We sell interactive toys under our own brand and have them made under contract.
We want a rechargeable toy humanoid robot that dances, gestures and talks, for children from six years up.

1. Volume is 100,000 a year. It sells in the middle of our range, so cost weighs heavily, but it must not look or feel cheap.
2. No taller than 450 mm, and no more than 1.5 kg.
3. It crosses a table or hard floor at 0.15 m/s or more, standing upright, and its legs must seem to step.
4. The arms reach forward at least 100° from hanging and sideways at least 70°, and the elbows bend at least 75°. The body twists at least 15° each way. An arm rises from hanging to level in 1.5 s or less.
5. Each hand can be set by the child to hold a light prop of 25 g.
6. It keeps its pose when the motors rest, without draining the battery.
7. Children will force the arms. They must give way and work again afterwards.
8. It shows simple facial expressions in lights, speaks, records a voice and responds to a touch on the head.
9. It obeys our present infrared handset, our phone app over Bluetooth, and spoken commands.
10. It plays for 1.6 hours on a charge, and recharges within 4 hours through the micro USB lead of our other toys (5 V, 500 mA at most).
11. Indoor, dry use. It must pass EN 71-1 and EN IEC 62115, and the battery must not be reachable without a tool.
12. The maker is a toy moulder with hand assembly. Its moulds should open in a straight line with few moving side parts, and its benches have screwdrivers and small presses, with no automatic assembly.

# The design

## What the loads are

An arm held level with a 25 g prop sets the limb drives. I estimate 42 g for the upper arm and 70 g for forearm and hand. About the shoulder that gives (0.042 × 35 + 0.070 × 115 + 0.025 × 162) × 9.81 = 133 N mm, or 0.13 N m. A forced arm is worse, and no gear of this size survives a determined child, so something must slip.

For travel, rolling drag at 5 % of the weight is only 1.28 × 9.81 × 0.05 = 0.6 N. Balance matters more than push.

## Legs that seem to step

| Option | Result |
|---|---|
| True walking | At 1.5 kg on one leg, a knee offset of 30 mm asks 0.44 N m, twice what an arm gearbox gives, at six or more joints |
| Rigid legs on wheels | Cheap, but nothing steps |
| Driven feet, passive legs | Two motors, and the legs follow |

I take the third. Each foot has a driven axle 20 mm behind the ankle and an idler 54 mm ahead. When one foot runs ahead, the thighs swing up to 15° each way. A rocker in the pelvis makes them swing in opposite directions.

Two four-bars guide each leg. A 57 mm knee link holds the shin within 5° of upright, and an ankle link keeps the sole level. At full stride the feet are about 41 mm apart, and the two ankle heights differ by only 0.2 mm.

With the mass centre taken as 230 mm up and above the ankles, a forward start tips the robot back beyond 9.81 × 20/230 = 0.85 m/s². The controller therefore ramps each start over about 0.3 s. That asks 0.73 m/s²; a mass centre 3 mm further back would use up the margin, so its place must be worked out. Skids under heel and toe, 0.7 and 1.0 mm off the floor, catch a tilt.

## Arms that hold, and give way

A hobby servo's spur train would need current to hold a raised arm. A single-start worm holds it without. Its lead angle is atan(1.57/15.7) = 5.7°, so it locks while friction stays above about 0.1. The price is position sensing: moves are timed from a home switch at each joint.

All seven limb gearboxes share one train: 26 × 32/8 × 42/8 = 546 to 1. A size 130 motor at 7,300 rpm then turns the joint at 80°/s. Lift and elbow use N30 motors, 7.5 g against 17 g, because weight in the arm loads the shoulder.

| Axis | Range | Needs, N m | Gives, N m |
|---|---|---|---|
| Shoulder swing | −20 to 120° | 0.13 | 0.22 |
| Shoulder lift | 10 to 80° | 0.13 | 0.17 |
| Elbow | 90° | 0.06 | 0.17 |
| Waist | ±20° | inertia and friction only, to be tested | 0.22 |
| Foot axle | endless | 0.005 rolling, 0.012 starting | 0.043 |

The limb figures assume 36 % gearing efficiency, still to be tested.

Each output wheel is a cup with 14 notches. A sprung pawl on the hub rides over them at an estimated 0.42 N m, three times the arm's load. This caps the torque on everything around it:

- **Teeth:** 420/10.5 = 40 N on an 8-tooth pinion. With a form factor of 0.3 that is 40/(5.7 × 0.5 × 0.3) = 47 MPa. Acetal would tire under repeated slips, so this gear is zinc.
- **Keys:** the hollow 6 mm hexagon of the shoulder stub sees about 420 × 3/107 = 12 MPa in shear, against some 35 at acetal's yield. The ABS keys of lift and elbow see 11 against some 23; their sharp roots must be worked out for repeated slips.
- **Bearings:** a 17 mm collar in the torso wall and the gearbox's hub, whose bearing lies 20 mm further in, carry the arm together. With the arm out sideways the hub takes about 160/20 = 8 N besides its torque.

## Feet

The same 130 motor drives three spur stages, 3.2 × 4 × 4 = 51 to 1. On 30 mm wheels that is 0.22 m/s and 0.043/0.015 = 2.9 N a foot. The foot's gear case is acetal because it is also the bearing for axle and ankle.

## Shells as the structure

A skeleton with skins over it would add mouldings. Instead most links are two half shells that hold gearboxes, pins and journals between them. Trunk, head and shoulder balls close front to rear, arms and legs side to side. Most screws that close a shell enter from the back or the inner side. One 2 mm thread serves throughout: 93 screws of 6 mm and six of 5 mm.

| Pieces | Material | Process and what it asks |
|---|---|---|
| Shells, trim, limb gear cases | ABS | Injection moulding; draft along the pull, and most large windows leaning 4° or more so that the steel shuts off without slides |
| Visor, ear rings, buttons | PC | Moulding; polished cavities for ears and buttons |
| Worms, foot spur gears, clutch hubs and pawls, stubs, waist post, hip axles, links, wheels, idlers, foot cases | Acetal | Moulding; worms and stubs part through their axes |
| Worm wheels, motor pinions, axle gears | PA6 | Moulding in wire-cut cavities |
| Clutch wheels, hip rocker | PA6-GF30 | Moulding |
| Limb spur gears | Zinc | Die casting, 0.65° draft on the pinion |
| Clutch springs | Stainless 301 | Flat wire, formed |
| Wheel axles | C10C steel | Cold heading, collar and gear seat upset |
| Link and hip rods | C45 steel | Drawn wire, chamfered |
| Tyres | TPE | Moulding, snapped over a bead |

At 100,000 a year moulds pay for nearly every piece. Waist and both shoulder swings use identical gearboxes.

Bought parts are motors, switches, cell, speaker, dowel pins, O-rings, touch foil, foam pads and screws.

## Face, hands and power

A black mask puts a hole before each of 29 dots behind a smoked visor. A foil under the crown senses touch. Fingers and thumb turn on steel pins, with squeezed O-rings for friction.

The 600 mAh cell lies in the backpack under a screwed strap. Its 5C rating allows 3 A, so at most three motors run together, each limited to 1 A. In normal running they draw about 0.5 A each, leaving 0.5 A of the 2 A fuse for sound and lights. At their limit three motors take the cell's whole 3 A, so that limit must come down by what the electronics draw.

## Wires through moving joints

Eight 0.42 mm wires serve each arm's lift and elbow. They lie in an open groove of the shoulder stub. The foot pairs enter the hollow waist post through a 2.4 mm slit. Both can be laid in from the side with plugs already fitted. The main board's 11 plugs are all different, so none can be swapped.

## Assembly and service

1. Build and grease the nine gearboxes.
2. Press the link rod into the pelvis, lay in the rocker and the hip axles on their rod, hang the legs, lay in their leads and the waist post, and close it.
3. Seat the waist gearbox on its post and the chest over it, lay in the finished arms and head from behind, and close the torso with its back.
4. Fit the main board, plug in, test, and hang the backpack cover on two hooks and two screws.

For service the cover comes off first. Its lead is long enough to lay it beside the backpack.

## Check against the brief

| Need | Verdict |
|---|---|
| Height, mass | Met: 400 of 450 mm, 1.28 of 1.5 kg |
| Travel, stepping | Met by calculation: 0.22 m/s, or (0.22 + 0.12)/2 = 0.17 with one foot slowed to step, against 0.15, with the feet up to 41 mm apart; balance when starting to be tested |
| Arm and waist ranges | Met: 120°, 80°, 90°, ±20° against 100°, 70°, 75°, ±15° |
| Arm to level | Met by calculation: 90/80 = 1.1 s of 1.5 s |
| 25 g prop | To be tested: near the palm it asks 0.25 N × 18 mm = 0.0045 N m of an estimated 0.01; at the fingertips there is no margin, so the O-rings need more squeeze |
| Holding a pose | To be tested: depends on worm friction; below 0.1 the worm needs a smaller lead angle |
| Forced arms | To be tested: clutch set for 0.42 N m |
| Lights, speech, recording, touch, commands | Boards, speaker, microphone and sensors have their places; circuits, Bluetooth, recognition and range are still to be designed and tested |
| Play time | To be tested: 2.22 Wh/1.3 W = 1.7 h on an estimated mean draw; ageing would use up that reserve, so the draw must fall or the cell grow |
| Charging | Met by calculation: 600/250 = 2.4 h, which leaves 1.6 h of the 4 for the final taper |
| Toy standards | Missed as drawn: the battery is behind screws, but a drop may crack the shells at their sharp boss roots and open a way to it; to be tested once these are rounded. Sound level, heat with stalled motors and finger gaps are still to be worked out |
| Moulds and benches | Moulds met, benches not yet: most moulds open straight; slides remain for worms, stubs, neck, waist post, pelvis and backpack. Some trim and small parts also need glue, and leads solder: to be agreed with the maker |
| Cost | Not costed; to be done before release |

Of the weak spots, carpet and screws are trade-offs; the rest stay open:

- Shoulder lift has the least reserve, 1.3 times; under 28 % efficiency it needs a stronger motor.
- Timed moves drift, and a slipped clutch loses its position until the joint goes home; how often it must is to be worked out.
- The sole clears the floor by 1.3 mm and its heel skid by 0.7 mm, so carpet is out.
- About 100 screws cost bench time.
- Some openings shut off at only 1° or less, which will wear those moulds sooner; they need more lean or hardened inserts.
- Boss roots inside many shells are sharp, so drops may crack them there. A crack can leave sharp edges or open a way to the cell, so before release every shell's boss roots must be rounded, as in the inner thigh halves, with parts that lie close to them, such as the visor's skirt, cut back to clear, and moulded samples must survive drop tests; the thicker roots may show as sink marks outside. What radius each root has room for, and how far its neighbours must give way, has to be worked out shell by shell. The model still has the sharp roots, and the parts close to them aren't yet cut back.

design.py (build123d, millimetres) builds the pieces and their assembly, and ends with product, the parts list, where each made piece names the folder of its shop programs. Its other words: bodies: what moves as one, the first standing still; joins: how the copies of a body hold; joints: a tree, each at 0 in the pose drawn; stops: copies that meet at the end of a range; loops: pins that close a linkage; couples: gears, screws, belts and cables; rolls: how it runs on the floor; cables: drawn only; order: each copy with the way it comes from, and how far; show: about six seconds of the product at work; along: threaded on before the wire is fixed; bends: pressed aside as the other moves; yearly: how many are made in a year; spec: the ratings, loads, sizes and flows of such a product; drives: what moves each axis; tools: tool points with their payload. Part 1 of 5:

FILE: design.py
"""Toy humanoid: moulded half shells, nine geared motors and four boards."""
import math
from bisect import bisect
from collections import namedtuple
from functools import cache
from itertools import accumulate
from multiprocessing import Pipe, Process

from build123d import *
from build123d.topology.shape_core import SkipClean


SkipClean.clean = False  # lofted skins keep their faces through each feature

# ---------------------------------------------------------------- all mouldings
# A half shell is drawn with its seam on XY and is pulled along +Z. Corners are (x, y, radius).
# Rows are (height, inset left, right, low, high); a swell is a list of (place, share of the height).
WALL, RIB, DRAFT, RIB_DRAFT = 2, 1.2, 1, 0.6
RUN, SEAT = 0.25, 0.1  # play across a journal, and a side in a seat
BELOW, ABOVE = -4, 50  # ribs and bosses run between these heights, as far as the shell has room
LEFT, RIGHT, FRONT, REAR, OUTER, INNER = 1, -1, 1, -1, 1, -1
SCREW_D, SCREW_L, SHORT_SCREW_L, SCREW_HEAD_D, SCREW_HEAD_H = 2, 6, 5, 3.8, 1.66
PILOT_D, CLEAR_D, BOSS_D, WELL_D, WELL_BOSS_D = 1.6, 2.2, 4.2, 4.3, 6.7
SPIGOT_D, SPIGOT_H, SCREW_SEAT = 3.8, 1.2, 2.6  # each boss enters the well opposite
PEG_D, PEG_H, PEG_SLOT = 3.8, 2.6, 0.6  # a slot so much longer than wide takes up the scatter of two pegs' distance
COVE, WALL_COVE = 0.6, 0.9  # radius of the inside corners of a gear case, and of a shell
LEAD_IN, SNUG = 0.4, 0.02  # chamfer of what is put together; play of a key, or of a steel pin in its seat

# ---------------------------------------------------------------- skeleton
WAIST_Z = 227
SHOULDER_X, SHOULDER_Z, SHOULDER_RISE = 79, 295.5, 8
ELBOW_AT = (-2, 1, -65)  # from the shoulder, on the hanging upper arm
WRIST_AT, WRIST_BEND = (-7.5, -19.5, -63.5), 16  # from the elbow
KNUCKLE_DROP, THUMB_DROP, THUMB_Y = 30, 9.5, -5
HIP_X, HIP_Y, HIP_Z = 44.5, -7, 184
LEG_X = 50.5
KNEE_AT = (-2, -60)  # from the hip
SHIN_TOP = (-8, 74)  # the knee, from the ankle
SWING = {LEFT: 82, RIGHT: 0}
LIFT = {LEFT: 30, RIGHT: 24}
ELBOW = {LEFT: 42, RIGHT: 0}
STRIDE = 8
SWING_RANGE, LIFT_RANGE, ELBOW_RANGE = (-20, 120), (10, 80), (-17, 73)
WAIST_RANGE, HIP_RANGE, FINGER_RANGE, THUMB_RANGE = (-20, 20), (-15, 15), (-60, 20), (-5.5, 6.8)

# ---------------------------------------------------------------- head
HEAD_SIDE = [(0, 320.5, 300), (36.5, 321, 19), (39.2, 357, 200), (37, 392, 21), (0, 394.5, 200)]
HEAD_ROWS = {FRONT: [(15, 0.4, 0.4, 0.4, 0.4), (29, 1.2, 1.2, 1, 1), (35.5, 2.4, 2.4, 2.2, 2.4), (38, 6, 6, 7, 7), (42, 22, 22, 22, 22)],
             REAR: [(13, 0.5, 0.5, 0.4, 1.5), (24, 2, 2, 1.5, 4.5), (32, 5, 5, 5, 7.5), (37, 12, 12, 13, 13), (39, 25, 25, 24, 24)]}
HEAD_SWELL = {FRONT: [(320, 0.95), (360, 1), (393, 0.98)], REAR: [(320, 0.7), (330, 0.74), (336, 0.84), (342, 0.97), (352, 1), (393, 1)]}
HEAD_SCREWS = [(s * x, z) for x, z in ((30, 381), (28, 331)) for s in (1, -1)]
VISOR_SIDE = [(0, 330, 300), (29.5, 331, 16), (31, 358, 200), (29.5, 386, 17), (0, 387.5, 200)]
VISOR_Z, VISOR_BASE, VISOR_FLANGE = 358, 29, 1
GRILLE_Z, GRILLE_PITCH, GRILLE_W, GRILLE_LENGTHS = 357, 4.8, 2.6, (19, 26, 32, 26, 19)
EAR_Z, EAR_X, EAR_TOP, EAR_RIM = 357, 33.5, 41.3, 3.4
EAR = [(-14, 16.4, 8), (-13.5, -16.9, 8), (0, -17.1, 0), (8, -16.9, 5), (10.5, -8, 4), (18.5, -4, 5), (18.5, 16.3, 8), (0, 16.6, 0)]
CROWN = [(-23.5, -22, 11), (23.5, -22, 11), (25, 0, 150), (22.5, 23, 11), (-22.5, 23, 11), (-25, 0, 150)]
CROWN_Z, CROWN_ROWS = 384, [(7, 0.3, 0.3, 0.3, 0.3), (11, 1.8, 1.8, 1.5, 1), (15.8, 7.5, 7.5, 6, 4), (16.3, 16, 16, 15, 14)]
CROWN_SWELL = [(-22, 0.97), (-9, 1), (6, 0.93), (23, 0.68)]
EAR_FLANGE, CROWN_TAB = 1.5, (27.5, 26, 2.4)
EAR_RIBS, EAR_RIB_T = (EAR_Z - 11, EAR_Z, EAR_Z + 11), 1.4  # in each head half; the ear's flange lies in their notches
CROWN_LEDGE = [(25.6, 400), (25.5, 383.4), (28.4, 380), (29.5, 380), (29.5, 382.5), (28.8, 384.5), (28.4, 400)]  # bears a tab of the crown, and leans on a screw's boss
NECK_D, NECK_LOW, NECK_HIGH = 39, 312, 320.3
NECK_KEY, NECK_BORE, NECK_FLANGE_D, NECK_FLANGE, NECK_ENDS = 31, 28.4, 36, 1.6, (309.6, 325.2)
MASK_LEGS, MASK_LEG_D, MASK_T = [(s * 27, VISOR_Z + z) for s in (1, -1) for z in (10, -10)], 3.2, 1.5
FACE_BOARD, FACE_BOARD_TOP, FACE_SCREWS = (48, 46), 25, [(s * 19.5, s * 18.5) for s in (1, -1)]
DOT_PITCH, EYE_X, EYE_Z, DOT_D = 3.6, 14.5, 5, 2.2
FACE_DOTS = [(s * EYE_X + (i - 1.5) * DOT_PITCH, EYE_Z + j * DOT_PITCH) for s in (-1, 1) for j in (1, 0, -1) for i in range(4)] + [(4 * i, -12 + 0.7 * i * i) for i in range(-2, 3)]
RECEIVER_AT, RECEIVER_HOLE = (0, 16), 7.5
SPEAKER_D, SPEAKER_H, SPEAKER_BACK, SPEAKER_SCREW_X, CLAMP_T = 36, 5, 24, 21.5, 1.6
BOARD_T, FOIL_Z = 1.6, 12.2

# ---------------------------------------------------------------- torso, backpack and pelvis
TORSO_SIDE = [(0, 212, 0), (35.5, 212, 7), (42.5, 235, 60), (52, 251, 30), (62.5, 266, 30), (76, 276, 9), (72, 314, 12), (45, 319, 60), (33, 322, 14), (20, 316, 20), (0, 315.5, 0)]
TORSO_ROWS = {FRONT: [(13, 0.8, 0.8, 0.4, 0.6), (26, 5, 5, 1, 3), (37, 16, 16, 2, 9), (44.5, 36, 36, 10, 25), (46.5, 58, 58, 35, 43)],
              REAR: [(9, 0.8, 0.8, 0.3, 0.5), (18, 5, 5, 1, 3), (25, 15, 15, 2, 9), (28, 32, 32, 10, 22), (28.5, 56, 56, 35, 42)]}
TORSO_SWELL = {FRONT: [(212, 0.78), (232, 0.8), (250, 0.9), (275, 1), (322, 1)], REAR: None}
TORSO_ACROSS = {FRONT: [(0, 1), (22, 0.99), (45, 0.93), (62, 0.78), (77, 0.65)], REAR: None}
TORSO_SCREWS = [(s * x, z) for x, z in ((47, 313), (55.5, 268), (44.5, 249)) for s in (1, -1)]
TORSO_WALL, TORSO_BACK, TORSO_FLOOR, CHEST_STEP, INLAY_GAP, INLAY_FLOOR = 2.3, 27, 227.3, 0.8, 0.25, 3.8
ABDOMEN_SIDE = [(0, 200, 0), (70, 200, 0), (70, 255, 0), (53, 255, 0), (47, 264, 12), (33, 271.5, 25), (14, 272.5, 0), (0, 272.5, 0)]
FLANK = [(31.5, 271, 0), (28, 256, 20), (15, 240, 0), (16.2, 239.4, 0), (29.6, 255.4, 20), (33.2, 270.6, 0)]
BAND_SIDE = {FRONT: [(0, 220, 0), (50, 220, 0), (50, 236.5, 0), (30, 234.5, 30), (0, 229, 24)], REAR: [(0, 220, 0), (50, 220, 0), (50, 236.5, 0), (0, 233.5, 200)]}
BAND_PEGS, COLLAR_PEGS, TRIM_PEG_D = [(-26, 231), (26, 231)], [(-8, 306.5), (8, 306.5)], 2.2
GILLS = [((49, 270), (57, 277)), ((49, 263.5), (56, 269.5))]
SHOULDER_GROOVE, BUTTON_ARCH_D = ((38, 311), (40, 324)), 33
SHOULDER_FACE = 17.5  # from the ball's centre
BUTTONS = {"Power": (0, 273, 26, 51), "Record": (33, 291, 14, 40.5)}  # x, z, diameter, top
KEY_BOARD = [(-13, 264, 2), (39, 268, 2), (39, 296, 2), (26, 296, 2), (26, 281.5, 1.2), (22, 281.5, 1.2), (21.5, 297, 2), (-13, 297, 2)]
KEY_BOARD_TOP, KEY_SCREWS, KEY_H, KEY_TRAVEL, BUTTON_SEAT, BUTTON_FLANGE = 28.6, [(-8.5, 292.5), (19, 270.5), (35.5, 278)], 4.3, 0.3, 32, 1.1
KEY_PAD_T, KEY_PAD_SQUEEZE = 1.5, 0.5  # foam between stem and plunger takes up their tolerances
MICROPHONE_AT, MICROPHONE_HOLE = (18, 290.5), 2.6
COLLAR_SIDE = [(0, 302.5, 45), (22, 306, 16), (28.5, 316, 10), (28.5, 330, 0), (0, 330, 0)]
GATE_ROOM = 0.3  # off the collar's ends, for the stub of its gate
PACK_Y = 46
PACK_SIDE = [(0, 234, 0), (36.5, 234, 11), (48, 287, 60), (46, 326, 25), (0, 328, 300)]
PACK_ROWS = {FRONT: [(7, 0.3, 0.3, 0.3, 0.4), (14, 1.2, 1.2, 1, 2), (19.5, 6, 6, 5, 7), (20.5, 20, 20, 20, 20)],
             REAR: [(7, 0.3, 0.3, 0.3, 0.8), (14, 1.2, 1.2, 1.2, 3), (21, 6, 6, 3, 6), (27, 13, 13, 6, 10), (28.2, 21, 21, 14, 19), (28.5, 36, 36, 34, 34)]}
PACK_SWELL = {FRONT: None, REAR: [(234, 0.7), (262, 0.85), (290, 1), (305, 0.99), (328, 0.9)]}
PACK_FLOOR, PACK_BELT_Z = PACK_Y - TORSO_BACK, 285.5
PACK_HOOD = [(-31, 284, 3), (31, 284, 3), (27, 308, 9), (-27, 308, 9)]
PACK_GRIP = [(-14, 298, 3), (14, 298, 3), (20, 306.5, 1.5), (-20, 306.5, 1.5)]
PACK_PANEL = [(-21.5, 246, 2), (21.5, 246, 2), (18, 275.5, 3), (-18, 275.5, 3)]
PACK_PANEL_H, PACK_GRIP_H = 21.5, 20.5
PACK_BELT = ((30, PACK_BELT_Z + 2), (55, PACK_BELT_Z - 2.5))
PACK_BEVEL, PACK_BEVEL_FALL = (28, 260, 23), (0.82, -0.29)  # a point of the flat on each rear corner below the belt, and its fall outward and upward
SLIDER_Z, SLIDER_SLOT, SLIDER_W, USB_Z, LAMP_X = 269, (14.5, 7.5), 10, 258, -9.5
USB_MOUTH = [(0, -1.7, 0), (4.25, -1.7, 0.7), (4.25, 0.3, 0.7), (3, 1.7, 0.7), (0, 1.7, 0)]
SWITCH_BODY, SWITCH_KNOB, SWITCH_KNOB_H, SLIDER_TRAVEL = (8.6, 4.3, 4.7), 2, 4, 2  # of the OS102011MS2Q switch
SLIDER_BED, SLIDER_BED_H = (19.5, 9.8), 20.2  # in the cover; its ends are the slider's stops
HOOK_X, HOOK_T, HOOK_BAR, HOOK_DEPTHS, HOOK_BITE = 9, 2.4, (316.8, 319.3), (1, 4), 1.5  # the cover hangs on two hooks
LUG_X, LUG_DEPTH, LUG_LOW, LUG_SEAT = 18, 4.6, 237.5, 236  # and two screws from below draw it down
PACK_POSTS = [(s * 27, z) for z in (249, 298) for s in (1, -1)]  # carry the backpack and the main board
CABLE_WINDOW = (-11, 11, 276, 284, 3)
MAIN_BOARD_SIDE = [(0, 245, 0), (32, 245, 3), (35, 262, 3), (35, 308, 3), (28, 316, 3), (0, 316, 0)]
MAIN_BOARD_Z, MAIN_BOARD_UP = 280, 8.5
CHARGER_BOARD, CHARGER_Z, CHARGER_TOP, CHARGER_SCREWS = (42, 27), 264, 12.7, [(-17, 0), (17, 0)]
# Plugs on the boards, each from its board's origin and seen from the side of its parts
# No two of the main board's plugs are alike: each is (x, y, ways, pitch)
MAIN_PLUGS = {"left foot": (-11.5, -12.5, 2, 1.5), "right foot": (11, -12.5, 3, 1.5), "left swing": (-19, -12.5, 4, 1.5), "right swing": (20, -12.5, 5, 1.5), "waist": (-28, 3, 6, 1.5),
              "left arm": (-16, 12, 7, 1.5), "right arm": (20, 12, 8, 1.5), "keys": (7, 10, 5, 1), "face": (-3.5, 10, 6, 1), "speaker": (-21, 19, 2, 1.25), "supply": (30, -17, 3, 2)}
CHARGER_PLUGS, KEY_PLUG, FACE_PLUGS = {"cell": (-10.5, 9.8), "supply": (16, -9.8)}, (1, 11), {"face": (0, -18), "foil": (-11.5, 19.5)}
CELL, CELL_Z, PAD_T = (40, 30, 5), 300, 1
CELL_PLAY, STRAP_UP, STRAP_SCREW_X, STRAP_W = 0.5, 12, 22.8, 12  # the cell's compartment leaves it room to swell
PELVIS_SIDE = [(0, 162.5, 0), (23, 162.5, 6), (24.3, 205, 6), (42.5, 206.5, 5), (46.5, 212, 8), (40.5, 226.7, 4), (0, 226.7, 0)]
PELVIS_ROWS = {FRONT: [(10, 0.5, 0.5, 1, 0.2), (20, 1.5, 1.5, 2.4, 0.5), (26.5, 4, 4, 5, 1.3), (29.5, 11, 11, 12, 3.6), (30, 28, 28, 30, 9)],
               REAR: [(13, 0.6, 0.6, 1.25, 0.25), (26, 1.6, 1.6, 2.9, 0.6), (33.5, 4, 4, 5.4, 1.4), (37, 11, 11, 12, 3.6), (37.5, 28, 28, 30, 9)]}
PELVIS_SWELL = [(163, 0.55), (175, 0.74), (195, 0.92), (215, 1), (227, 0.98)]
PELVIS_ACROSS = [(0, 1), (15, 0.98), (30, 0.86), (40, 0.66), (47, 0.5)]
PELVIS_SCREWS = [(s * x, z) for x, z in ((39.2, 215.5), (12.5, 169.5)) for s in (1, -1)]
PELVIS_TAB = (-7, 7, 158, 175, 2.5)
PELVIS_BELT, PELVIS_STEP = [(-20, 213.5, 3), (20, 213.5, 3), (33, 230, 0), (-33, 230, 0)], 0.6
PELVIS_FLANK = [(15.5, 155, 0), (55, 155, 0), (55, 209.5, 0), (24, 208, 8), (17.5, 198, 8)]
POST_KEY, POST_KEY_LOW, POST_JOURNAL, POST_FLANGE_D, WAIST_STOP, WAIST_LUG_R = (11, 15), 224, 13, 22, 7.5, 17
POST_SLIT, POST_SLIT_TOP = 2.4, 234  # the foot leads are laid in from the side
AXLE_JOURNAL, AXLE_KEY, AXLE_TAIL, AXLE_WEB, LEVER_X, LEVER_DROP, HIP_WAY = 10.5, 8.5, 8, 8.5, (18, 21), 8, 11
ROCKER_ARM, ROCKER_BALL, ROCKER_D, ROCKER_DEPTH, ROCKER_Z = 15, 5, 5, 8, (163.7, 180.8)
HIP_ROD_L = 74  # a steel rod through both hip axles takes a sideways pull on the legs

# ---------------------------------------------------------------- arms
BALL_R, BALL_AT, BALL_SLOT, BALL_BRIDGE = 28.5, (-1.5, 0), 14.4, 14.6
BALL_FIN = [(-13, 20, 0), (13, 17, 0), (21.5, 19.5, 2), (23, 29, 5), (2, 32, 30), (-13, 27, 0)]
BALL_FIN_W, BALL_SCREW = 8, (17.6, 24.8)
BALL_BEVEL = [(26.6, 11.5), (23.7, BALL_SLOT), (22.2, 18.4)]  # radius and height of the crease that runs round each cheek
BALL_SLOT_TOP, BALL_DIMPLES, BALL_PEG = 41, [((9, 14.5), 9), ((16, 6.5), 5.5)], (-11.3, 22.5)
CAP_R, CAP_W, CAP_TOP = 22.5, 14, 16  # the upper arm's round top
STUB_KEY, STUB_FLANGES, STUB_TUBE, STUD_D = 10, (15, 21), 10, 9
STUB_GROOVE, STUB_WEB, STUB_GROOVE_END = 3.2, 2.6, 32.5  # the arm's harness is laid in from the side
BALL_JOURNAL, BALL_JOURNAL_END, SWING_LUG_R, SWING_LUG_HALF = 17, 20.05, 15, 60
ARM = [(-13.8, -7, 4), (-13.8, -27, 10), (-16.8, -34, 12), (-17.8, -58, 4), (15.5, -58, 4), (15.3, -33, 12), (13.8, -27, 10), (13.8, -7, 4)]
ARM_SWELL = {OUTER: None, INNER: [(-58, 1), (-31, 1), (-24, 0.86), (-7, 0.84)]}
ARM_WALL, ARM_LEDGE = 1.7, [(-22, 17.8, 0), (-9, 12.4, 0), (9, 9, 0), (22, 12, 0), (22, -5, 0), (-22, -5, 0)]  # the ledge, from the elbow
ARM_ROWS = {OUTER: [(5, 0.2, 0.2, 0.2, 0.2), (9.5, 0.6, 0.6, 0.5, 0.5), (12.3, 3.6, 3.6, 1, 1), (13.4, 10, 10, 8, 8)],
            INNER: [(6, 0.2, 0.2, 0.2, 0.2), (12.5, 0.8, 0.8, 0.5, 0.5), (16.3, 4.6, 4.6, 1, 1), (17.4, 10, 10, 7, 22)]}
ARM_SCREWS = [(-13.2, -45.3), (11.8, -47.5)]
BARREL_R, BARREL_W, TRUNNION_D = 15.5, 15, 8
BARREL_GAP, BARREL_GAP_H = (5, 10.6, -58, -51.4), {OUTER: 10, INNER: 14.2}  # in the barrel's wall, toward the box
BARREL_SLOT = (-173, 9)  # the elbow gearbox's nose swings between these angles
FOREARM = [(25, 9, 5), (26, -18, 45), (14, -47, 60), (-11, -87, 4), (-39, -78, 4), (-33, -30, 120), (-23, 9, 5)]
FOREARM_TILT = 0.12
FOREARM_ROWS = [(8, 0.4, 0.4, 0.3, 0.3), (15, 1.6, 2, 0.6, 0.6), (20.5, 6, 8, 1.5, 1.5), (23.5, 14, 17, 8, 8), (24, 24, 25, 30, 30)]
FOREARM_SWELL = {OUTER: [(-88, 0.42), (-66, 0.6), (-42, 1), (-22, 1.12), (9, 0.82)], INNER: [(-88, 0.54), (-62, 0.62), (-42, 0.72), (-20, 0.84), (9, 0.9)]}
FOREARM_SCREWS = [(-23, -18.7), (-28.5, -45), (20.3, -16.5), (1.5, -57)]
FOREARM_TOP, FOREARM_LIP = -1, [(-14.6, -5.8, 0), (-19.8, -13.4, 0), (-36, -20, 0), (-36, 10, 0), (0, 10, 0)]
FOREARM_DOTS, WRIST_SLANT = [((1.5, -30), 10), ((0.5, -40.5), 6)], 20
CHEEK_R, CHEEK_W, CHEEK_SCOOP = 16, 23.5, [(17, 19.5), (23, 25.8)]
PALM = [(-12, 11, 4), (-13.6, -1, 10), (-20, -14, 20), (-17.5, -36, 3.5), (17.5, -36, 3.5), (20, -14, 20), (13.6, -1, 10), (12, 11, 4)]
PALM_ROWS = [(3.5, 0.2, 0.2, 0.2, 0.2), (7, 0.8, 0.8, 0.6, 0.6), (10.2, 4.5, 4.5, 2.5, 2.5), (11.3, 12, 12, 12, 12)]
PALM_SWELL = {OUTER: [(-36, 0.6), (-26, 0.98), (-15, 1.08), (-3, 0.95), (11, 0.85)], INNER: [(-36, 0.5), (-25, 0.9), (-12, 1.06), (11, 0.88)]}
PALM_TILT, PALM_WALL, PALM_SCREWS, PALM_PEGS, HINGE_PIN_D = 0.12, 1.7, [(-12, -21.5), (12, -21.5)], [(-4.2, 5.5), (4.2, 5.5)], 2
KNUCKLE_MARKS = [((y, -19), (y, -26)) for y in (-11.4, -3.8, 3.8, 11.4)]
# A digit: its middle line from the pivot, half thickness, (width, shortening) of each finger, width of its root, screws (along, across)
Digit = namedtuple("Digit", "line half fingers root screws")
FINGERS = Digit([(0, 0), (6, 6.5), (24, 11.5), (41, 0)], 4.5, [(8.6, 3), (8.6, 0), (8.6, 0), (8.6, 3)], 22, [(16, -12.5), (16, 12.5)])
THUMB = Digit([(0, 0), (12, 6), (25, 6.5), (36, -2)], 4.5, [(10, 0)], 9.6, [(19, 0)])
RING_CORD, RING_SEAT = 1, 0.3  # an O-ring each side of the root is squeezed against the palm, and keeps the setting
DIGIT_SEAT = 1  # of the pad under a screw's head
FINGER_CURL, THUMB_CURL = 9, 30  # of the line from pivot to tip, below the palm's normal

# ---------------------------------------------------------------- legs
THIGH = [(-18, 18, 15), (-23, -24, 90), (-24, -63, 4), (-2, -63, 4), (10, -47.5, 6), (24.5, -46, 4.5), (30, -14, 50), (27, 18, 19)]
THIGH_TILT = -0.09
THIGH_ROWS = [(7, 0.4, 0.4, 0.3, 0.4), (14, 1.2, 1.4, 0.6, 1.6), (19.5, 4.5, 5.5, 1.5, 5), (21, 12, 13, 9, 11), (21.3, 19, 22, 33, 28)]
THIGH_SWELL = {OUTER: [(-68, 1.02), (-40, 0.97), (0, 0.8), (18, 0.76)], INNER: [(-68, 1.1), (-40, 1.08), (0, 0.93), (18, 0.9)]}
THIGH_BAND = [(-20.5, -7, 2), (30.5, -14, 2), (29, 19, 21), (-19, 19.5, 16)]
THIGH_CREASE = ((-25, -7.8), (-21.2, -7.8))  # across the front, under the band
THIGH_BAND_W, THIGH_SCREWS = {OUTER: 10.5, INNER: 13.5}, [(-7, -16), (4, -23)]
PLATE = [(-11, 8, 7), (-15, -37, 4), (-4, -38, 4), (1, -32, 4), (14, -32, 5), (19, 8, 8)]
PLATE_ROWS, PLATE_SEAT, PLATE_TILT, PLATE_SCREW = [(2.5, 0.2, 0.2, 0.2, 0.2), (4.6, 0.7, 0.7, 0.7, 0.7), (6.4, 3, 3, 3, 3), (6.6, 10, 10, 16, 13)], 14.6, -0.18, (-5, -29)
KNEE_R, KNEE_W, TONGUE_R, TONGUE_W = 14.5, 25, 13, 15
KNEE_GAP, KNEE_GAP_H = 14, 19.7  # in the shin's lip, behind the knee's disc
SHIN = [(-29.5, 70, 4), (-30, 48, 60), (-36.5, 19, 60), (-40, 6.5, 7), (-33, 0.5, 8), (-31, -16, 5), (31, -16, 5), (33.5, -1, 8), (38.5, 10, 16), (34, 35, 50), (14, 64, 20), (13, 70, 4)]
SHIN_ROWS = [(10, 0.4, 0.5, 0.3, 0.3), (20, 1.2, 2.5, 0.6, 0.6), (27, 4, 9, 1.2, 1.2), (31, 13, 20, 7, 7), (32, 28, 30, 30, 30)]
SHIN_SWELL = [(-16, 0.96), (8, 1), (30, 0.88), (55, 0.75), (70, 0.72)]
SHIN_SCREWS = [(-24.5, 52), (19, 43), (-30, 14), (31, 17)]
SHIN_WALL, SHIN_STEP, SHIN_LIP, SHIN_HEM = 2.2, 0.7, 64.5, -7
SHIN_FLANK = [(-26, 75, 0), (-27, 46, 60), (-34, 7, 0), (-45, 6, 0), (-45, -25, 0), (45, -25, 0), (45, 2.5, 0), (27, 4, 3), (24, 32, 40), (6, 60, 0), (6, 75, 0)]
SHIN_DIMPLES = [((10.5, 30), 10), ((9, 40), 5.5)]
SHIN_TAB, SHIN_TAB_W = [(-33, 17, 0), (-45, 11.5, 4), (-49, 3.2, 1.5), (-33, 3.2, 0)], 11
BRACKET, BRACKET_W = [(2, 77, 0), (19.5, 77.5, 2), (20.5, 66, 5), (15, 57, 0), (2, 57, 0)], 17
ANKLE_R, ANKLE_W, ANKLE_FACE_R = 21.5, 38.5, 16.3
FOOT = [(-84.5, -49.3, 7), (51, -49.3, 7), (48, -31, 20), (37, -4, 12), (28, 1, 10), (-42, 2, 40), (-66, -7, 30), (-83, -27, 22)]
FOOT_ROWS = [(12, 0.8, 0.4, 0.25, 0.3), (25, 4.5, 1.6, 0.5, 1.2), (37.5, 12, 10, 0.9, 3), (43.5, 26, 19, 2.2, 8), (45, 48, 38, 10, 18)]
FOOT_SWELL = [(-50, 1), (-38, 0.99), (-18, 0.9), (3, 0.77)]
FOOT_ALONG = [(-85, 1.05), (-45, 1.04), (0, 0.97), (52, 0.9)]
FOOT_WALL = 1.8
WINDOW_LEAN, WHEEL_WINDOW, IDLER_WINDOW = 4, 10.1, 7.4  # of the edges of windows, and the half lengths of the sole's
SKIDS = [((40, 51.3), -49.2, 9.5), ((44, 52), -49.9, 4.5), ((-82, -75), -49.6, 4.5)]  # under heel and toe: span, underside, half width; they catch the robot when it rocks
FOOT_OPENING = [(-64, 12, 0), (-63, -12, 6), (-59, -24, 8), (-42, -27, 8), (-34, -38, 3), (28, -38, 5), (35, -32, 4), (58, -32, 0), (58, 12, 0)]
FOOT_SCREWS = [(-67, -41.3), (41, -41.3)]
FOOT_STEP, FOOT_DIMPLES, UPPER_HEM = 2.05, [((22.5, -28.5), 9), ((13.5, -32), 6)], -41
TOE_PANEL = [(-25, -44, 0), (25, -44, 0), (23.5, -29, 3), (14, -19, 3), (-14, -19, 3), (-23.5, -29, 3)]
FOOT_BANDS, FOOT_BAND_RISE = [((-62.3, -30, -20, 10), 15), ((25, 60, -31.3, 10), 19)], 0.5  # up instep and heel: span, half width
FOOT_FLANK = [(-70, -50, 0), (-70, -24, 0), (-44, -15, 30), (-18, -13, 0), (20, -13, 0), (27, -16, 4), (33, -50, 0)]
# Two four-bars hold each leg: pelvis, thigh, shin and knee link; thigh, shin, foot and ankle link
ROD_AT, ROD_D, ROD_L, ROD_CHAMFER = (15, -7), 5, 114, 0.8  # from the hip
ROD_BOSS_D, ROD_BOSS_X = 8, 24.4
KNEE_PIN = (20, -4)  # from the knee
LINK_PIN_D, KNEE_PIN_L, ANKLE_PIN_L, EYE_PLAY = 3, 28, 18, 0.1  # steel pins, seated in both halves
CRANK_PIN, HEEL_PIN_Y = (-7, 0), 22  # from the knee, and behind the ankle
KNEE_LINK_W, LINK_T, ROD_EYE, PIN_EYE = 16, 5, 9, 7.4
FORK_W, FORK_SIDE, LINK_SLOT_W = TONGUE_W + 0.3, 6.6, KNEE_LINK_W / 2 + 0.3  # in the shin's top, from the seam and from the ankle
LINK_SLOT = [(0, 60, 0), (13, 60, 0), (17, 66.5, 0), (17, 80, 0), (0, 80, 0)]  # in the shin's bracket
LINK_POCKET = [(8.2, 60, 0), (12.2, 60, 0), (16.3, 66.6, 0), (16.3, 73.8, 0), (8.2, 73.8, 0)]

# ---------------------------------------------------------------- gearing, all
MODULE, PRESSURE_ANGLE, BACKLASH, SHIFT, PINION_DRAFT = 0.5, 20, 0.06, 0.45, 0.65
MESH_CLOSER, SHAFT_GRIP = 0.08, 0.06  # a last stage takes up its journal's play; worms and pinions are pressed on knurled shafts
PINION, WORM_WHEEL, SPUR, CLUTCH_WHEEL, MOTOR_PINION = 8, 26, 32, 42, 10  # teeth: 546 to 1 in the limbs, 51 to 1 in the feet
WORM_D, WORM_TURNS, WORM_REACH, WORM_THINNING = 5, 5, 8.6, 0.09  # the thread is thinned, as it runs aslant between the wheel's straight teeth
GEAR_PIN_D, GEAR_PIN_L, GEAR_BORE, FOOT_PIN_L = 1.5, 14, 1.62, 20
WORM_WHEEL_W, SPUR_W, AXLE_GEAR_W, MOTOR_PINION_W, STACK_TOP, STACK_LOW = 3, 2.5, 3, 5, 5.6, -3.4
CUP_LOW, CUP_FLOOR, CUP_TOP, CUP_R, SERRATIONS = -3, 1.3, 2.7, 7.8, 14
HUB_D, HUB_KEY, HUB_PLAY, CAGE_FLOOR, CAGE_R = 9.4, 6, 0.2, 0.8, 7.65
MASTER_FLAT = 0.55  # one corner is cut off each hexagon key, so that it goes in one way only
NOTCH_R, NOTCH_FLANK, NOSE_ROUND, PAWL_W, PAWL_PLAY = 8.6, 42, 0.35, 4, 0.06
SPRING_R, SPRING_T, SPRING_W, SPRING_WRAP, SPRING_PRELOAD = 5.9, 0.6, 3.2, 270, 7  # it is formed 7 degrees more open than it sits
SPRING_END_PLAY = 1.1  # to each spoke of the hub: the hoop's ends slide toward them as the pawl lifts
CASE_H, CASE_ROOM, CASE_WALL, CASE_GAP, COLLAR_D, COLLAR_H = 8, 6.2, 1.2, 0.45, 12.4, 2
Motor = namedtuple("Motor", "d flats length boss shaft")
MOTOR_130, MOTOR_N30, SHAFT_L, CAN_EDGE = Motor(20, 15, 25, 6, 2), Motor(12, 10, 20, 4, 1.5), 12, 0.5
# A gearbox about its output: the worm wheel's place, the side of the spur gear, the angle at which the worm lies, the side of the motor, the hole for the switch's leads,
# and the way that the hub turns in the case as the joint leaves its home
Gearbox = namedtuple("Gearbox", "motor wheel spur_side worm_angle motor_side screws pegs leads turn")
BODY_BOX = Gearbox(MOTOR_130, (11.5, 14.5), -1, 105, 1, ((-14.2, 3.5), (17.5, 23.5)), ((0, -17),), (15.5, 11), 1)
LIFT_BOX = Gearbox(MOTOR_N30, (21.5, 1.4), -1, -90, 1, ((33, 1), (46, 1)), ((21.5, 0), (39.5, 0)), (15.7, -7.2), -1)
ELBOW_BOX = Gearbox(MOTOR_N30, (5.5, -20), 1, -32, -1, ((-1, -31.2), (-7.4, -41.4)), ((5.5, -20), (1, -43)), (11, -14), 1)
# Each joint's home is the low end of its range. A lobe on the hub lifts the leaf by 1.2 over the last 12 degrees; the contacts close at 0.5, about 8 degrees before the end
LOBE_R, LOBE_HALF, LOBE_RAMP, HOME_MARGIN = 6.2, 20, 6, 2
LEAF_NOSE, LEAF_X, LEAF_T, LEAF_Z, CONTACT_GAP = 5, 6.5, 0.1, (-5.8, -3.8), 0.6
LEAF_BLOCK, LEAF_TAGS, LEAF_TILT, LEAF_POCKET = (5.1, 8.6, 7.5, 12), 2.5, 8, 0.8
SWING_BOX_IN, WAIST_BOX_Z, ELBOW_BOX_IN = 46.3, 245.5, 2
WHEEL_D, TYRE_T, WHEEL_W, WHEEL_IN, WHEEL_Y, AXLE_D = 30, 2.5, 8, 11.8, 20, 3
AXLE_SEAT_D, AXLE_COLLAR_D, AXLE_COLLAR = 3.4, 4.4, (3.5, 4.3)  # the gear passes over the wheel's knurl, and stops on the collar
AXLE_L, AXLE_GRIP, WIRE_CHAMFER, TYRE_STRETCH, TYRE_BEAD = 2 * (WHEEL_IN + WHEEL_W), 0.08, 0.3, 0.35, 0.5
IDLER_D, IDLER_W, IDLER_HUB, IDLER_Y, IDLER_PIN_L = 14, 12, 14, -54, 40
FOOT_CASE_H, FOOT_CASE_ROOM, FOOT_MOTOR_FACE, ANKLE_PIVOT_D, ANKLE_PIVOT_W = 11.2, 9.6, 6, 9, 34

# ================================================================ shapes that the pieces are built from
Moulding = namedtuple("Moulding", "outer hollow tilt seam", defaults=[0, 0])  # the piece is outer less hollow
SKIN_TOLERANCE = 0.03


def tan(angle):
    return math.tan(math.radians(angle))


def polar(radius, angle, centre=(0, 0)):
    return centre[0] + radius * math.cos(math.radians(angle)), centre[1] + radius * math.sin(math.radians(angle))


def bearing(a, b):
    """The angle of the line from a to b."""
    return math.degrees(math.atan2(b[1] - a[1], b[0] - a[0]))


def crossing(a, ra, b, rb, side):
    """The point ra from a and rb from b, left (1) or right (-1) of the line from a to b."""
    d = math.dist(a, b)
    return polar(ra, bearing(a, b) + side * math.degrees(math.acos((ra**2 + d**2 - rb**2) / (2 * ra * d))), a)


def both(half):
    """A whole outline from its +x side."""
    whole = half + [(-x, y, r) for x, y, r in reversed(half) if x]
    return [c for c in whole if c[0] or c[2]]


def oblong(x0, x1, y0, y1, r=0):
    return [(x0, y0, r), (x1, y0, r), (x1, y1, r), (x0, y1, r)]


def regular(count, across_flats, turn=0):
    return [(*polar(across_flats / 2 / math.cos(math.pi / count), turn + 360 * k / count), 0) for k in range(count)]


def keyed(across_flats, turn=0):
    """A hexagon whose corner at that angle is cut off."""
    (reach, _, _), *others = regular(6, across_flats)
    flat = [(reach - MASTER_FLAT, way * MASTER_FLAT * tan(60)) for way in (-1, 1)]
    return [(*swung(corner[:2], turn), 0) for corner in flat + others]


def outline(corners, grow=0.0, z=0.0):
    """The closed wire round corners (x, y, radius), grown outward."""
    points = [Vector(c[0], c[1], z) for c in corners]
    pairs = list(zip(points, points[1:] + points[:1]))
    sense = math.copysign(1, sum(a.cross(b).Z for a, b in pairs))
    ways = [(b - a).normalized() for a, b in pairs]
    turns = [math.atan2(ways[k - 1].cross(w).Z, ways[k - 1].dot(w)) * sense for k, w in enumerate(ways)]
    legs = [c[2] * abs(math.tan(t / 2)) for c, t in zip(corners, turns)]
    room = [min(1, 0.9 * (b - a).length / (legs[k] + legs[(k + 1) % len(legs)] + 1e-9)) for k, (a, b) in enumerate(pairs)]
    ends = []
    for k, point in enumerate(points):
        before, after, half = ways[k - 1], ways[k], turns[k] / 2
        out = (before + after).cross(Vector(0, 0, sense)).normalized()
        point += out * (grow / math.cos(half))
        if not corners[k][2] or abs(half) < 1e-3:
            ends.append([point])
            continue
        r = max(corners[k][2] * min(room[k - 1], room[k]) + math.copysign(1, half) * grow, 0.2)
        leg = r * abs(math.tan(half))
        ends.append([point - before * leg, point - out * math.copysign(r / math.cos(half) - r, half), point + after * leg])
    edges = []
    for here, following in zip(ends, ends[1:] + ends[:1]):
        edges += [Edge.make_three_point_arc(*here)] if len(here) == 3 else []
        edges.append(Edge.make_line(here[-1], following[0]))
    return Wire(edges)


def slab(corners, z0=BELOW, z1=ABOVE, draft=DRAFT, grow=0.0, true_at=None):
    """The outline raised from z0 to z1. It narrows upward by the draft, and has its sizes at the height true_at (z0 if left out)."""
    if not draft:
        return Solid.extrude(Face(outline(corners, grow, z0)), (0, 0, z1 - z0))
    true_at = z0 if true_at is None else true_at
    low, high = (outline(corners, grow - (z - true_at) * tan(draft), z) for z in (z0, z1))
    if any(r for _, _, r in corners):
        return Solid.make_loft([low, high], ruled=True)
    sides = [Face(Wire.make_polygon([a @ 0, a @ 1, b @ 1, b @ 0])) for a, b in zip(low.edges(), high.edges())]
    return Solid(Shell([Face(low), *sides, Face(high)])).fix()


def pin(at, d, z0, z1, draft=0.0):
    """A round of diameter d at z0 that narrows toward z1 by the draft."""
    plane = Plane((at[0], at[1], z0), z_dir=(0, 0, z1 - z0))
    if not draft:
        return Solid.make_cylinder(d / 2, abs(z1 - z0), plane)
    return Solid.make_cone(d / 2, d / 2 - abs(z1 - z0) * tan(draft), abs(z1 - z0), plane)


def rod(a, b, d):
    """A round between two points; where they have no height, it lies in the seam."""
    way = Vector(b) - Vector(a)
    return Solid.make_cylinder(d / 2, way.length, Plane(Vector(a), x_dir=(0, 0, -1) if not way.Z else None, z_dir=way))


def turned(profile, at=(0, 0)):
    """A solid of revolution about Z from (radius, height) points, closed along the axis."""
    points = [(0, profile[0][1]), *profile, (0, profile[-1][1])]
    face = Face(Wire.make_polygon([(r, 0, z) for r, z in points]))
    return Pos(*at) * Solid.revolve(face, 360, Axis.Z)


def peg(at, d, z0, z1, draft=0.0):
    """A round of diameter d at z0, whose tip at z1 has a lead-in."""
    tip, edge = d / 2 - abs(z1 - z0) * tan(draft), math.copysign(LEAD_IN, z1 - z0)
    return turned([(d / 2, z0), (tip + LEAD_IN * tan(draft), z1 - edge), (tip - LEAD_IN, z1)], at)


def bore(at, d, mouth, floor, lead=LEAD_IN):
    """A hole with a lead-in at its mouth."""
    way = math.copysign(1, floor - mouth)
    return turned([(d / 2 + lead + 0.1, mouth - 0.1 * way), (d / 2, mouth + lead * way), (d / 2, floor)], at)


def through_bore(d, z0, z1, lead=LEAD_IN, at=(0, 0)):
    """A hole with a lead-in at both ends."""
    return turned([(d / 2 + lead + 0.1, z0 - 0.1), (d / 2, z0 + lead), (d / 2, z1 - lead), (d / 2 + lead + 0.1, z1 + 0.1)], at)


def strip(a, b, width, r=0):
    """Corners of a bar from a to b."""
    angle = bearing(a, b)
    return [(*polar(width / 2, angle + turn, end), r) for end, turn in ((a, 90), (a, -90), (b, -90), (b, 90))]


def slot(a, b, width):
    """Corners of a round-ended slot whose end centres are a and b."""
    angle = bearing(a, b)
    return strip(polar(-width / 2, angle, a), polar(width / 2, angle, b), width, width / 2)


def rib(a, b, thick=RIB, z0=BELOW):
    """A rib that hangs from the shell's crown down to z0."""
    return slab(strip(a, b, thick), z0, ABOVE, -RIB_DRAFT, true_at=max(z0, 0))


def boss(at, d=BOSS_D, z0=BELOW):
    return pin(at, d, z0, ABOVE, -RIB_DRAFT)


def coved(solid, radius=COVE, upright=False):
    """The solid, rounded round its top; upright rounds the corners of its sides too."""
    bottom, *_, top = solid.faces().sort_by(Axis.Z)
    return solid.fillet(radius, solid.edges() - bottom.edges() if upright else top.edges())


def roots(part):
    """The edges along which the walls last cut from a room meet its skin."""
    return [edge for edge in part.edges(Select.NEW) if edge.center().Z > 0 and math.hypot(*tuple(edge @ 0 - edge @ 1)[:2]) > 1]


def along_x(solid):
    """A solid drawn along Z, laid along X: its own X stays in the seam."""
    return Plane(x_dir=(0, 1, 0), z_dir=(1, 0, 0), origin=(0, 0, 0)).location * solid


def along_y(solid):
    """A solid drawn along Z, laid along Y: its own X stays in the seam, and its own Y points down."""
    return Plane(x_dir=(1, 0, 0), z_dir=(0, 1, 0), origin=(0, 0, 0)).location * solid


def eased(table, at):
    """The value at a place, on a smooth curve through the table that never overshoots."""
    if not table:
        return 1
    places, values = zip(*table)
    rates = [(v1 - v0) / (p1 - p0) for (p0, v0), (p1, v1) in zip(table, table[1:])]
    slopes = [rates[0] * bool(places[0]), *(2 * p * q / (p + q) if p * q > 0 else 0 for p, q in zip(rates, rates[1:])), rates[-1]]
    k = min(max(bisect(places, at) - 1, 0), len(rates) - 1)
    h = places[k + 1] - places[k]
    t = (at - places[k]) / h
    return (1 + 2 * t) * (1 - t) ** 2 * values[k] + t * (1 - t) ** 2 * h * slopes[k] + t * t * (3 - 2 * t) * values[k + 1] + t * t * (t - 1) * h * slopes[k + 1]


@cache
def traced(corners, count):
    """Points round the outline, anticlockwise, closer together where it turns."""
    wire, fine = outline(corners), 8 * count
    points = [wire.position_at(k / fine) for k in range(fine)]
    if sum(a.cross(b).Z for a, b in zip(points, points[1:] + points[:1])) < 0:
        points.reverse()
    turns = [(points[k] - points[k - 1]).get_angle(points[(k + 1) % fine] - points[k]) for k in range(fine)]
    weights = [500 / fine + sum(turns[(k + j) % fine] * (7 - abs(j)) for j in range(-6, 7)) / 49 for k in range(fine)]
    run = [0, *accumulate(weights)]
    spots = [(bisect(run, s := run[-1] * k / count) - 1, s) for k in range(count)]
    return [points[k] + (points[(k + 1) % fine] - points[k]) * ((s - run[k]) / weights[k]) for k, s in spots]

def pillow(corners, rows, swell=None, across=None, tilt=0.0, depth=0.0, count=48):
    """A sculpted half body: the outline, lofted up through rows that draw it in, and closed at the last row's height.
    swell and across scale its height along Y and along X (both ways, if across starts at 0); tilt slants its seam along Y.
    It reaches a little past the seam. With a depth it is the same body that far under the skin."""
    rim = traced(tuple(corners), count)
    x0, x1, y0, y1 = (f(getattr(p, axis) for p in rim) for axis in "XY" for f in (min, max))
    boxes = [(0, x0, x1, y0, y1)] + [(z, x0 + a, x1 - b, y0 + c, y1 - d) for z, a, b, c, d in rows]
    top, a, b, c, d = rows[-1]
    boxes.append((top, x0 + (x1 - x0) * 0.97 * a / (a + b), x1 - (x1 - x0) * 0.97 * b / (a + b), y0 + (y1 - y0) * 0.97 * c / (c + d), y1 - (y1 - y0) * 0.97 * d / (c + d)))
    mix = lambda a, b, t: [p + (q - p) * t for p, q in zip(a, b)]
    joints = [boxes[0], *(mix(a, b, 0.5) for a, b in zip(boxes[1:-2], boxes[2:-1])), boxes[-1]]

    def box(t):
        k = min(int(t), len(joints) - 2)
        return mix(mix(joints[k], boxes[k + 1], t - k), mix(boxes[k + 1], joints[k + 1], t - k), t - k)

    def ring(t):
        z, a, b, c, d = box(t)
        flat = [(a + (p.X - x0) * (b - a) / (x1 - x0), c + (p.Y - y0) * (d - c) / (y1 - y0)) for p in rim]
        return [Vector(u, v, z * eased(swell, v) * eased(across, u if across and across[0][0] < 0 else abs(u)) + tilt * v) for u, v in flat]

    rings, normals = [], []
    for t in [k / 6 for k in range(6 * (len(joints) - 1) + 1)]:
        points, higher = ring(t), ring(t + 0.001)
        normals.append([tuple((points[(k + 1) % count] - points[k - 1]).cross(higher[k] - p).normalized()) for k, p in enumerate(points)])
        rings.append(points)
    for _ in range(4):  # evened out, so that the inside doesn't fold under a tight corner
        bands = zip([normals[0], *normals], normals, [*normals[1:], normals[-1]])
        normals = [[[sum(axis) for axis in zip(*(row[(k + j) % count] for row in band for j in (-1, 0, 1)))] for k in range(count)] for band in bands]
    rings = [[p - Vector(*n).normalized() * depth for p, n in zip(points, row)] for points, row in zip(rings, normals)]
    rings[0] = [Vector(p.X, p.Y, tilt * p.Y - 1 - 0.3 * depth) for p in rings[0]]
    middle, up = (sum(group, Vector()) / count for group in (rings[-1], [Vector(*n) for n in normals[-1]]))
    rings[-1] = [p - up.normalized() * (p - middle).dot(up.normalized()) for p in rings[-1]]
    skin = Face.make_surface_from_array_of_points([smooth_ring(points) for points in rings], tol=SKIN_TOLERANCE, min_deg=3, max_deg=3)
    ends = [Face(Wire([edge])) for edge in skin.edges() if edge.is_closed]
    return Solid(Shell([skin, *ends]))


def smooth_ring(poles):
    """Points on the closed cubic spline of these poles."""
    p, points = [tuple(pole) for pole in poles], []
    for k in range(len(p) + 1):
        four = list(zip(*(p[(k + j) % len(p)] for j in (-1, 0, 1, 2))))
        points += [tuple((a + 4 * b + c) / 6 for a, b, c, _ in four), tuple((a + 23 * b + 23 * c + d) / 48 for a, b, c, d in four)]
    return points[:-1]


def height(body, at):
    """How high the body stands at a place."""
    return max(point.Z for point, _ in body.find_intersection_points(Axis((*at, -20), (0, 0, 1))))


def under_seam(tilt=0.0, z=0.0):
    return Pos(0, 0, z) * Rot(math.degrees(math.atan(tilt)), 0, 0) * slab(oblong(-150, 150, -150, 450), -40, 0, 0)


def joined(*solids):
    """Ribs, or openings, as one feature."""
    with BuildPart() as feature:
        add(list(solids))
    return feature.part


def etched(marks, floor):
    """What lies in the marks and above the floor, a body just under the skin: shallow recesses of even depth."""
    return joined(*marks).cut(floor).solids()


# A screw joint: a well in one half, and in the other a boss whose spigot enters the well's foot.
def wells(places, tilt=0.0):
    return [pin(at, WELL_D, tilt * at[1] + SCREW_SEAT, ABOVE, -RIB_DRAFT) for at in places]


def well_bores(places, tilt=0.0):
    profile = [(SPIGOT_D / 2 + SEAT, BELOW), (SPIGOT_D / 2 + SEAT, SPIGOT_H), (CLEAR_D / 2, SPIGOT_H), (CLEAR_D / 2, SCREW_SEAT + 0.5)]
    return [turned([(r, z + tilt * at[1]) for r, z in profile], at) for at in places]


def spigots(places, tilt=0.0):
    return [peg(at, SPIGOT_D, tilt * at[1] + 1, tilt * at[1] - SPIGOT_H, RIB_DRAFT) for at in places]


def pilot(at, z0, z1):
    return pin(at, PILOT_D + abs(z1 - z0) * tan(RIB_DRAFT), z0, z1, RIB_DRAFT)


def pilots(places, body, tilt=0.0):
    """Pilot holes, cored on as far as the boss is tall and a core pin is stiff."""
    tops = [min(height(body, (x + dx, y + dy)) for dx, dy in ((1.2, 0), (-1.2, 0), (0, 1.2), (0, -1.2))) - WALL for x, y in places]
    return [pilot(at, tilt * at[1] - 2, min(top, tilt * at[1] + 6)) for at, top in zip(places, tops)]


def braced(at, d, corners, z0=BELOW):
    """A boss; where it stands close to the outline's wall, it is joined to it."""
    wall = min(((p.X, p.Y) for p in traced(tuple(corners), 200)), key=lambda p: math.dist(p, at))
    return [boss(at, d, z0), *([rib(at, wall, d - 0.6, z0)] if math.dist(at, wall) < d / 2 + WALL + 2.2 else [])]


def screw_bosses(places, with_wells, corners=None, tilt=0.0):
    d = WELL_BOSS_D if with_wells else BOSS_D
    return [solid for at in places for solid in (braced(at, d, corners, tilt * at[1] + BELOW) if corners else [boss(at, d)])]


@cache
def hollowed(half):
    with BuildPart() as piece:
        add(half.outer)
        add(half.hollow, mode=Mode.SUBTRACT)
    return piece.part


def moulded(half, flip=False):
    """The outer body less its hollow; flipped, it is the piece for the other side of the seam."""
    return flipped(hollowed(half)) if flip else hollowed(half)


def core(at, d, z, room):
    """Cores a boss out, from z to the top of the shell's room."""
    return pin(at, d, z, min(height(room, polar(d / 2, turn, at)) for turn in (0, 90, 180, 270)), RIB_DRAFT)


def sockets(places, z, corners, room, slotted=False):
    """Bosses that hang down to z, and their holes for a gear case's two pegs. The first hole locates; slotted, the second only clocks."""
    (first, second), d, span = places, PEG_D + 1.5 * SEAT, (z - 1, z + PEG_H + 0.4, RIB_DRAFT)
    ends = [polar(way * PEG_SLOT / 2, bearing(first, second), second) for way in (-1, 1)]
    holes = [pin(first, d, *span), core(first, PEG_D - 0.4, z, room), slab(slot(*ends, d), *span) if slotted else pin(second, d, *span), core(second, PEG_D - 0.4, z, room)]
    return [solid for at in places for solid in braced(at, PEG_D + 2.8, corners, z)], holes


def flipped(part):
    with BuildPart() as piece:
        add(part.mirror(Plane.XY))
    return piece.part


# ================================================================ where the links stand
FACING = Plane(origin=(0, 0, 0), x_dir=(1, 0, 0), z_dir=(0, -1, 0)).location  # for halves that close front to rear
SIDEWAYS = Plane(origin=(0, 0, 0), x_dir=(0, 1, 0), z_dir=(1, 0, 0)).location  # for halves that close left to right
OVER = Rot(180, 0, 0)
SIDES = (LEFT, RIGHT)


def sided(side, place, flip="Z"):
    """A place on the left side, or its mirror image on the right, for a piece that is flipped or symmetric along one of its axes."""
    if side == LEFT:
        return place
    plane, across = Plane(place), lambda v, axis=None: Vector(-v.X, v.Y, v.Z) * (-1 if axis == flip else 1)
    return Plane(across(plane.origin), x_dir=across(plane.x_dir, "X"), z_dir=across(plane.z_dir, "Z")).location


def swung(point, angle, origin=(0, 0)):
    """A point of a link that stands at origin and is turned by the angle."""
    return polar(math.hypot(*point), bearing((0, 0), point) + angle, origin)


def seen_from(point, origin, angle):
    return swung((point[0] - origin[0], point[1] - origin[1]), -angle)


def leg_at(forward):
    """Knee, shin angle and ankle, from the hip, with the thigh swung forward by this angle."""
    knee = swung(KNEE_AT, -forward)
    shin_pin = crossing(knee, math.hypot(*KNEE_PIN), ROD_AT, KNEE_LINK_L, -1)
    lean = bearing(knee, shin_pin) - bearing((0, 0), KNEE_PIN)
    return knee, lean, swung((-SHIN_TOP[0], -SHIN_TOP[1]), lean, knee)


def crank_from_ankle(forward):
    knee, _, ankle = leg_at(forward)
    return seen_from(swung(CRANK_PIN, -forward, knee), ankle, 0)


def heel_pin():
    """The foot's pin lies as far from the thigh's crank pin at either end of the stride, so both soles are level."""
    (ya, za), (yb, zb) = crank_from_ankle(STRIDE), crank_from_ankle(-STRIDE)
    return HEEL_PIN_Y, (za + zb) / 2 + ((ya + yb) / 2 - HEEL_PIN_Y) * (yb - ya) / (zb - za)


KNEE_LINK_L = math.dist(ROD_AT, swung(KNEE_PIN, 0, KNEE_AT))
HEEL_PIN = heel_pin()
ANKLE_LINK_L = math.dist(HEEL_PIN, crank_from_ankle(STRIDE))
ANKLE_Z = HIP_Z + min(leg_at(s * STRIDE)[2][1] for s in SIDES)

SOCKET = Pos(SHOULDER_X, 0, SHOULDER_Z) * Rot(0, -SHOULDER_RISE, 0)
SHOULDER = {s: SOCKET * Rot(-SWING[s], 0, 0) for s in SIDES}
UPPER = {s: SHOULDER[s] * Rot(0, SHOULDER_RISE - LIFT[s], 0) for s in SIDES}
FORE = {s: UPPER[s] * Pos(ELBOW_AT) * Rot(-ELBOW[s], 0, 0) for s in SIDES}
HAND = {s: FORE[s] * Pos(WRIST_AT) * Rot(-WRIST_BEND, 0, 0) for s in SIDES}
KNUCKLE = {s: HAND[s] * Pos(-PALM_TILT * KNUCKLE_DROP, 0, -KNUCKLE_DROP) * Rot(0, 180 - FINGER_CURL, 0) for s in SIDES}
THUMB_ROOT = {s: HAND[s] * Pos(-PALM_TILT * THUMB_DROP, THUMB_Y, -THUMB_DROP) * Rot(0, -THUMB_CURL, 0) * Rot(0, 0, 180) for s in SIDES}
HIP = Pos(0, HIP_Y, HIP_Z) * SIDEWAYS
THIGH_AT = {s: HIP * Pos(0, 0, HIP_X) * Rot(0, 0, -s * STRIDE) for s in SIDES}
SHIN_AT = {s: HIP * Pos(*leg_at(s * STRIDE)[2], LEG_X) * Rot(0, 0, leg_at(s * STRIDE)[1]) for s in SIDES}
FOOT_AT = {s: HIP * Pos(*leg_at(s * STRIDE)[2], LEG_X) for s in SIDES}
KNEE_LINK_AT = {s: HIP * Pos(*ROD_AT, LEG_X) * Rot(0, 0, bearing(ROD_AT, swung(KNEE_PIN, leg_at(s * STRIDE)[1], leg_at(s * STRIDE)[0]))) for s in SIDES}
ANKLE_LINK_AT = {s: FOOT_AT[s] * Pos(*HEEL_PIN) * Rot(0, 0, bearing(HEEL_PIN, crank_from_ankle(s * STRIDE))) for s in SIDES}
ROCKER_RATIO = math.degrees(math.asin(LEVER_DROP * tan(STRIDE) / ROCKER_ARM)) / STRIDE
PACK_AT, PELVIS_AT = Pos(0, PACK_Y, 0) * FACING, Pos(0, HIP_Y, 0) * FACING

# The foot's gear train, from the ankle: axle, second gear, first gear, motor
FOOT_AXLE = (WHEEL_Y, WHEEL_D / 2 - ANKLE_Z)
FOOT_SECOND = polar(MODULE * (SPUR + PINION) / 2 - MESH_CLOSER, 180, FOOT_AXLE)
FOOT_FIRST = polar(MODULE * (SPUR + PINION) / 2, 180, FOOT_SECOND)
FOOT_MOTOR = polar(MODULE * (SPUR + MOTOR_PINION) / 2, 173, FOOT_FIRST)
FOOT_LAYERS = (-3.2, 1.5, 7)  # the middles of the first gear's, second gear's and axle gear's wheels
SOLE_PEGS, UPPER_PEGS = [(-27, -42.6), (2.4, -42.6)], [(-27, -17), (30, -17)]
FOOT_CASE_SCREWS = [(-27, -31), (11, -17), (-6, -9)]
IDLER_AT = (IDLER_Y, IDLER_D / 2 - ANKLE_Z)


# ================================================================ skins
@cache
def head_skin(side, depth=0.0):
    return pillow(both(HEAD_SIDE), HEAD_ROWS[side], HEAD_SWELL[side], depth=depth)


@cache
def torso_skin(side, depth=0.0):
    return pillow(both(TORSO_SIDE), TORSO_ROWS[side], TORSO_SWELL[side], TORSO_ACROSS[side], depth=depth, count=60)


@cache
def pack_skin(side, depth=0.0):
    return pillow(both(PACK_SIDE), PACK_ROWS[side], PACK_SWELL[side], depth=depth)


@cache
def pelvis_skin(side, depth=0.0):
    return pillow(both(PELVIS_SIDE), PELVIS_ROWS[side], PELVIS_SWELL, PELVIS_ACROSS, depth=depth, count=64)


@cache
def crown_skin(depth=0.0):
    return pillow(CROWN, CROWN_ROWS, CROWN_SWELL, depth=depth, count=36)


@cache
def forearm_skin(side, depth=0.0):
    return pillow(FOREARM, FOREARM_ROWS, FOREARM_SWELL[side], tilt=side * FOREARM_TILT, depth=depth)


@cache
def palm_skin(side, depth=0.0):
    return pillow(PALM, PALM_ROWS, PALM_SWELL[side], tilt=side * PALM_TILT, depth=depth, count=44)


@cache
def thigh_skin(side, depth=0.0):
    return pillow(THIGH, THIGH_ROWS, THIGH_SWELL[side], tilt=side * THIGH_TILT, depth=depth)


@cache
def shin_skin(depth=0.0):
    return pillow(SHIN, SHIN_ROWS, SHIN_SWELL, depth=depth, count=60)


@cache
def foot_skin(depth=0.0):
    return pillow(FOOT, FOOT_ROWS, FOOT_SWELL, FOOT_ALONG, depth=depth)


# ================================================================ gears and gearboxes
def tip_radius(teeth, shift):
    return MODULE * (teeth / 2 + 1 + shift) - 0.1 * (teeth <= MOTOR_PINION)


def toothed(teeth, shift, backlash=BACKLASH, less=0.0):
    """The face of an involute gear, with a tooth on +X; less draws it in all round."""
    alpha = math.radians(PRESSURE_ANGLE)
    base, root, tip = MODULE * teeth / 2 * math.cos(alpha), MODULE * (teeth / 2 - 1.25 + shift) - less, tip_radius(teeth, shift) - less
    involute = lambda a: math.tan(a) - a
    half = lambda r: math.degrees((math.pi / 2 + 2 * shift * math.tan(alpha) - backlash / MODULE) / teeth + involute(alpha) - involute(math.acos(min(base / r, 1))) - less / base)
    radii, edges = [root, (root + 2 * tip) / 3 - 0.25, tip], []
    for k in range(teeth):
        rise, fall, following = ([polar(r, 360 * (k + step) / teeth + way * half(r)) for r in radii] for step, way in ((0, -1), (0, 1), (1, -1)))
        edges += [Edge.make_three_point_arc(*rise), Edge.make_line(rise[-1], fall[-1]), Edge.make_three_point_arc(*fall[::-1]), Edge.make_line(fall[0], following[0])]
    return Face(Wire(edges))


def meshed(centre, teeth, phase, other, other_teeth):
    """The angle of a gear at other that meshes with one at centre whose tooth stands at phase."""
    line = bearing(centre, other)
    return line + 180 - (180 - (line - phase) * teeth) / other_teeth


@cache
def make_worm_wheel():
    with BuildPart() as gear:
        extrude(Pos(0, 0, -WORM_WHEEL_W / 2) * toothed(WORM_WHEEL, 0), WORM_WHEEL_W)
        extrude(toothed(PINION, SHIFT), STACK_TOP)
        Cylinder(GEAR_BORE / 2, 2 * CASE_H, mode=Mode.SUBTRACT)
    return gear.part


@cache
def make_spur_gear():
    with BuildPart() as gear:
        extrude(Pos(0, 0, STACK_TOP - SPUR_W) * toothed(SPUR, -SHIFT), SPUR_W)
        extrude(Pos(0, 0, STACK_LOW) * toothed(PINION, SHIFT), STACK_TOP - STACK_LOW - 1)
        Cylinder(GEAR_BORE / 2, 2 * CASE_H, mode=Mode.SUBTRACT)
    return gear.part
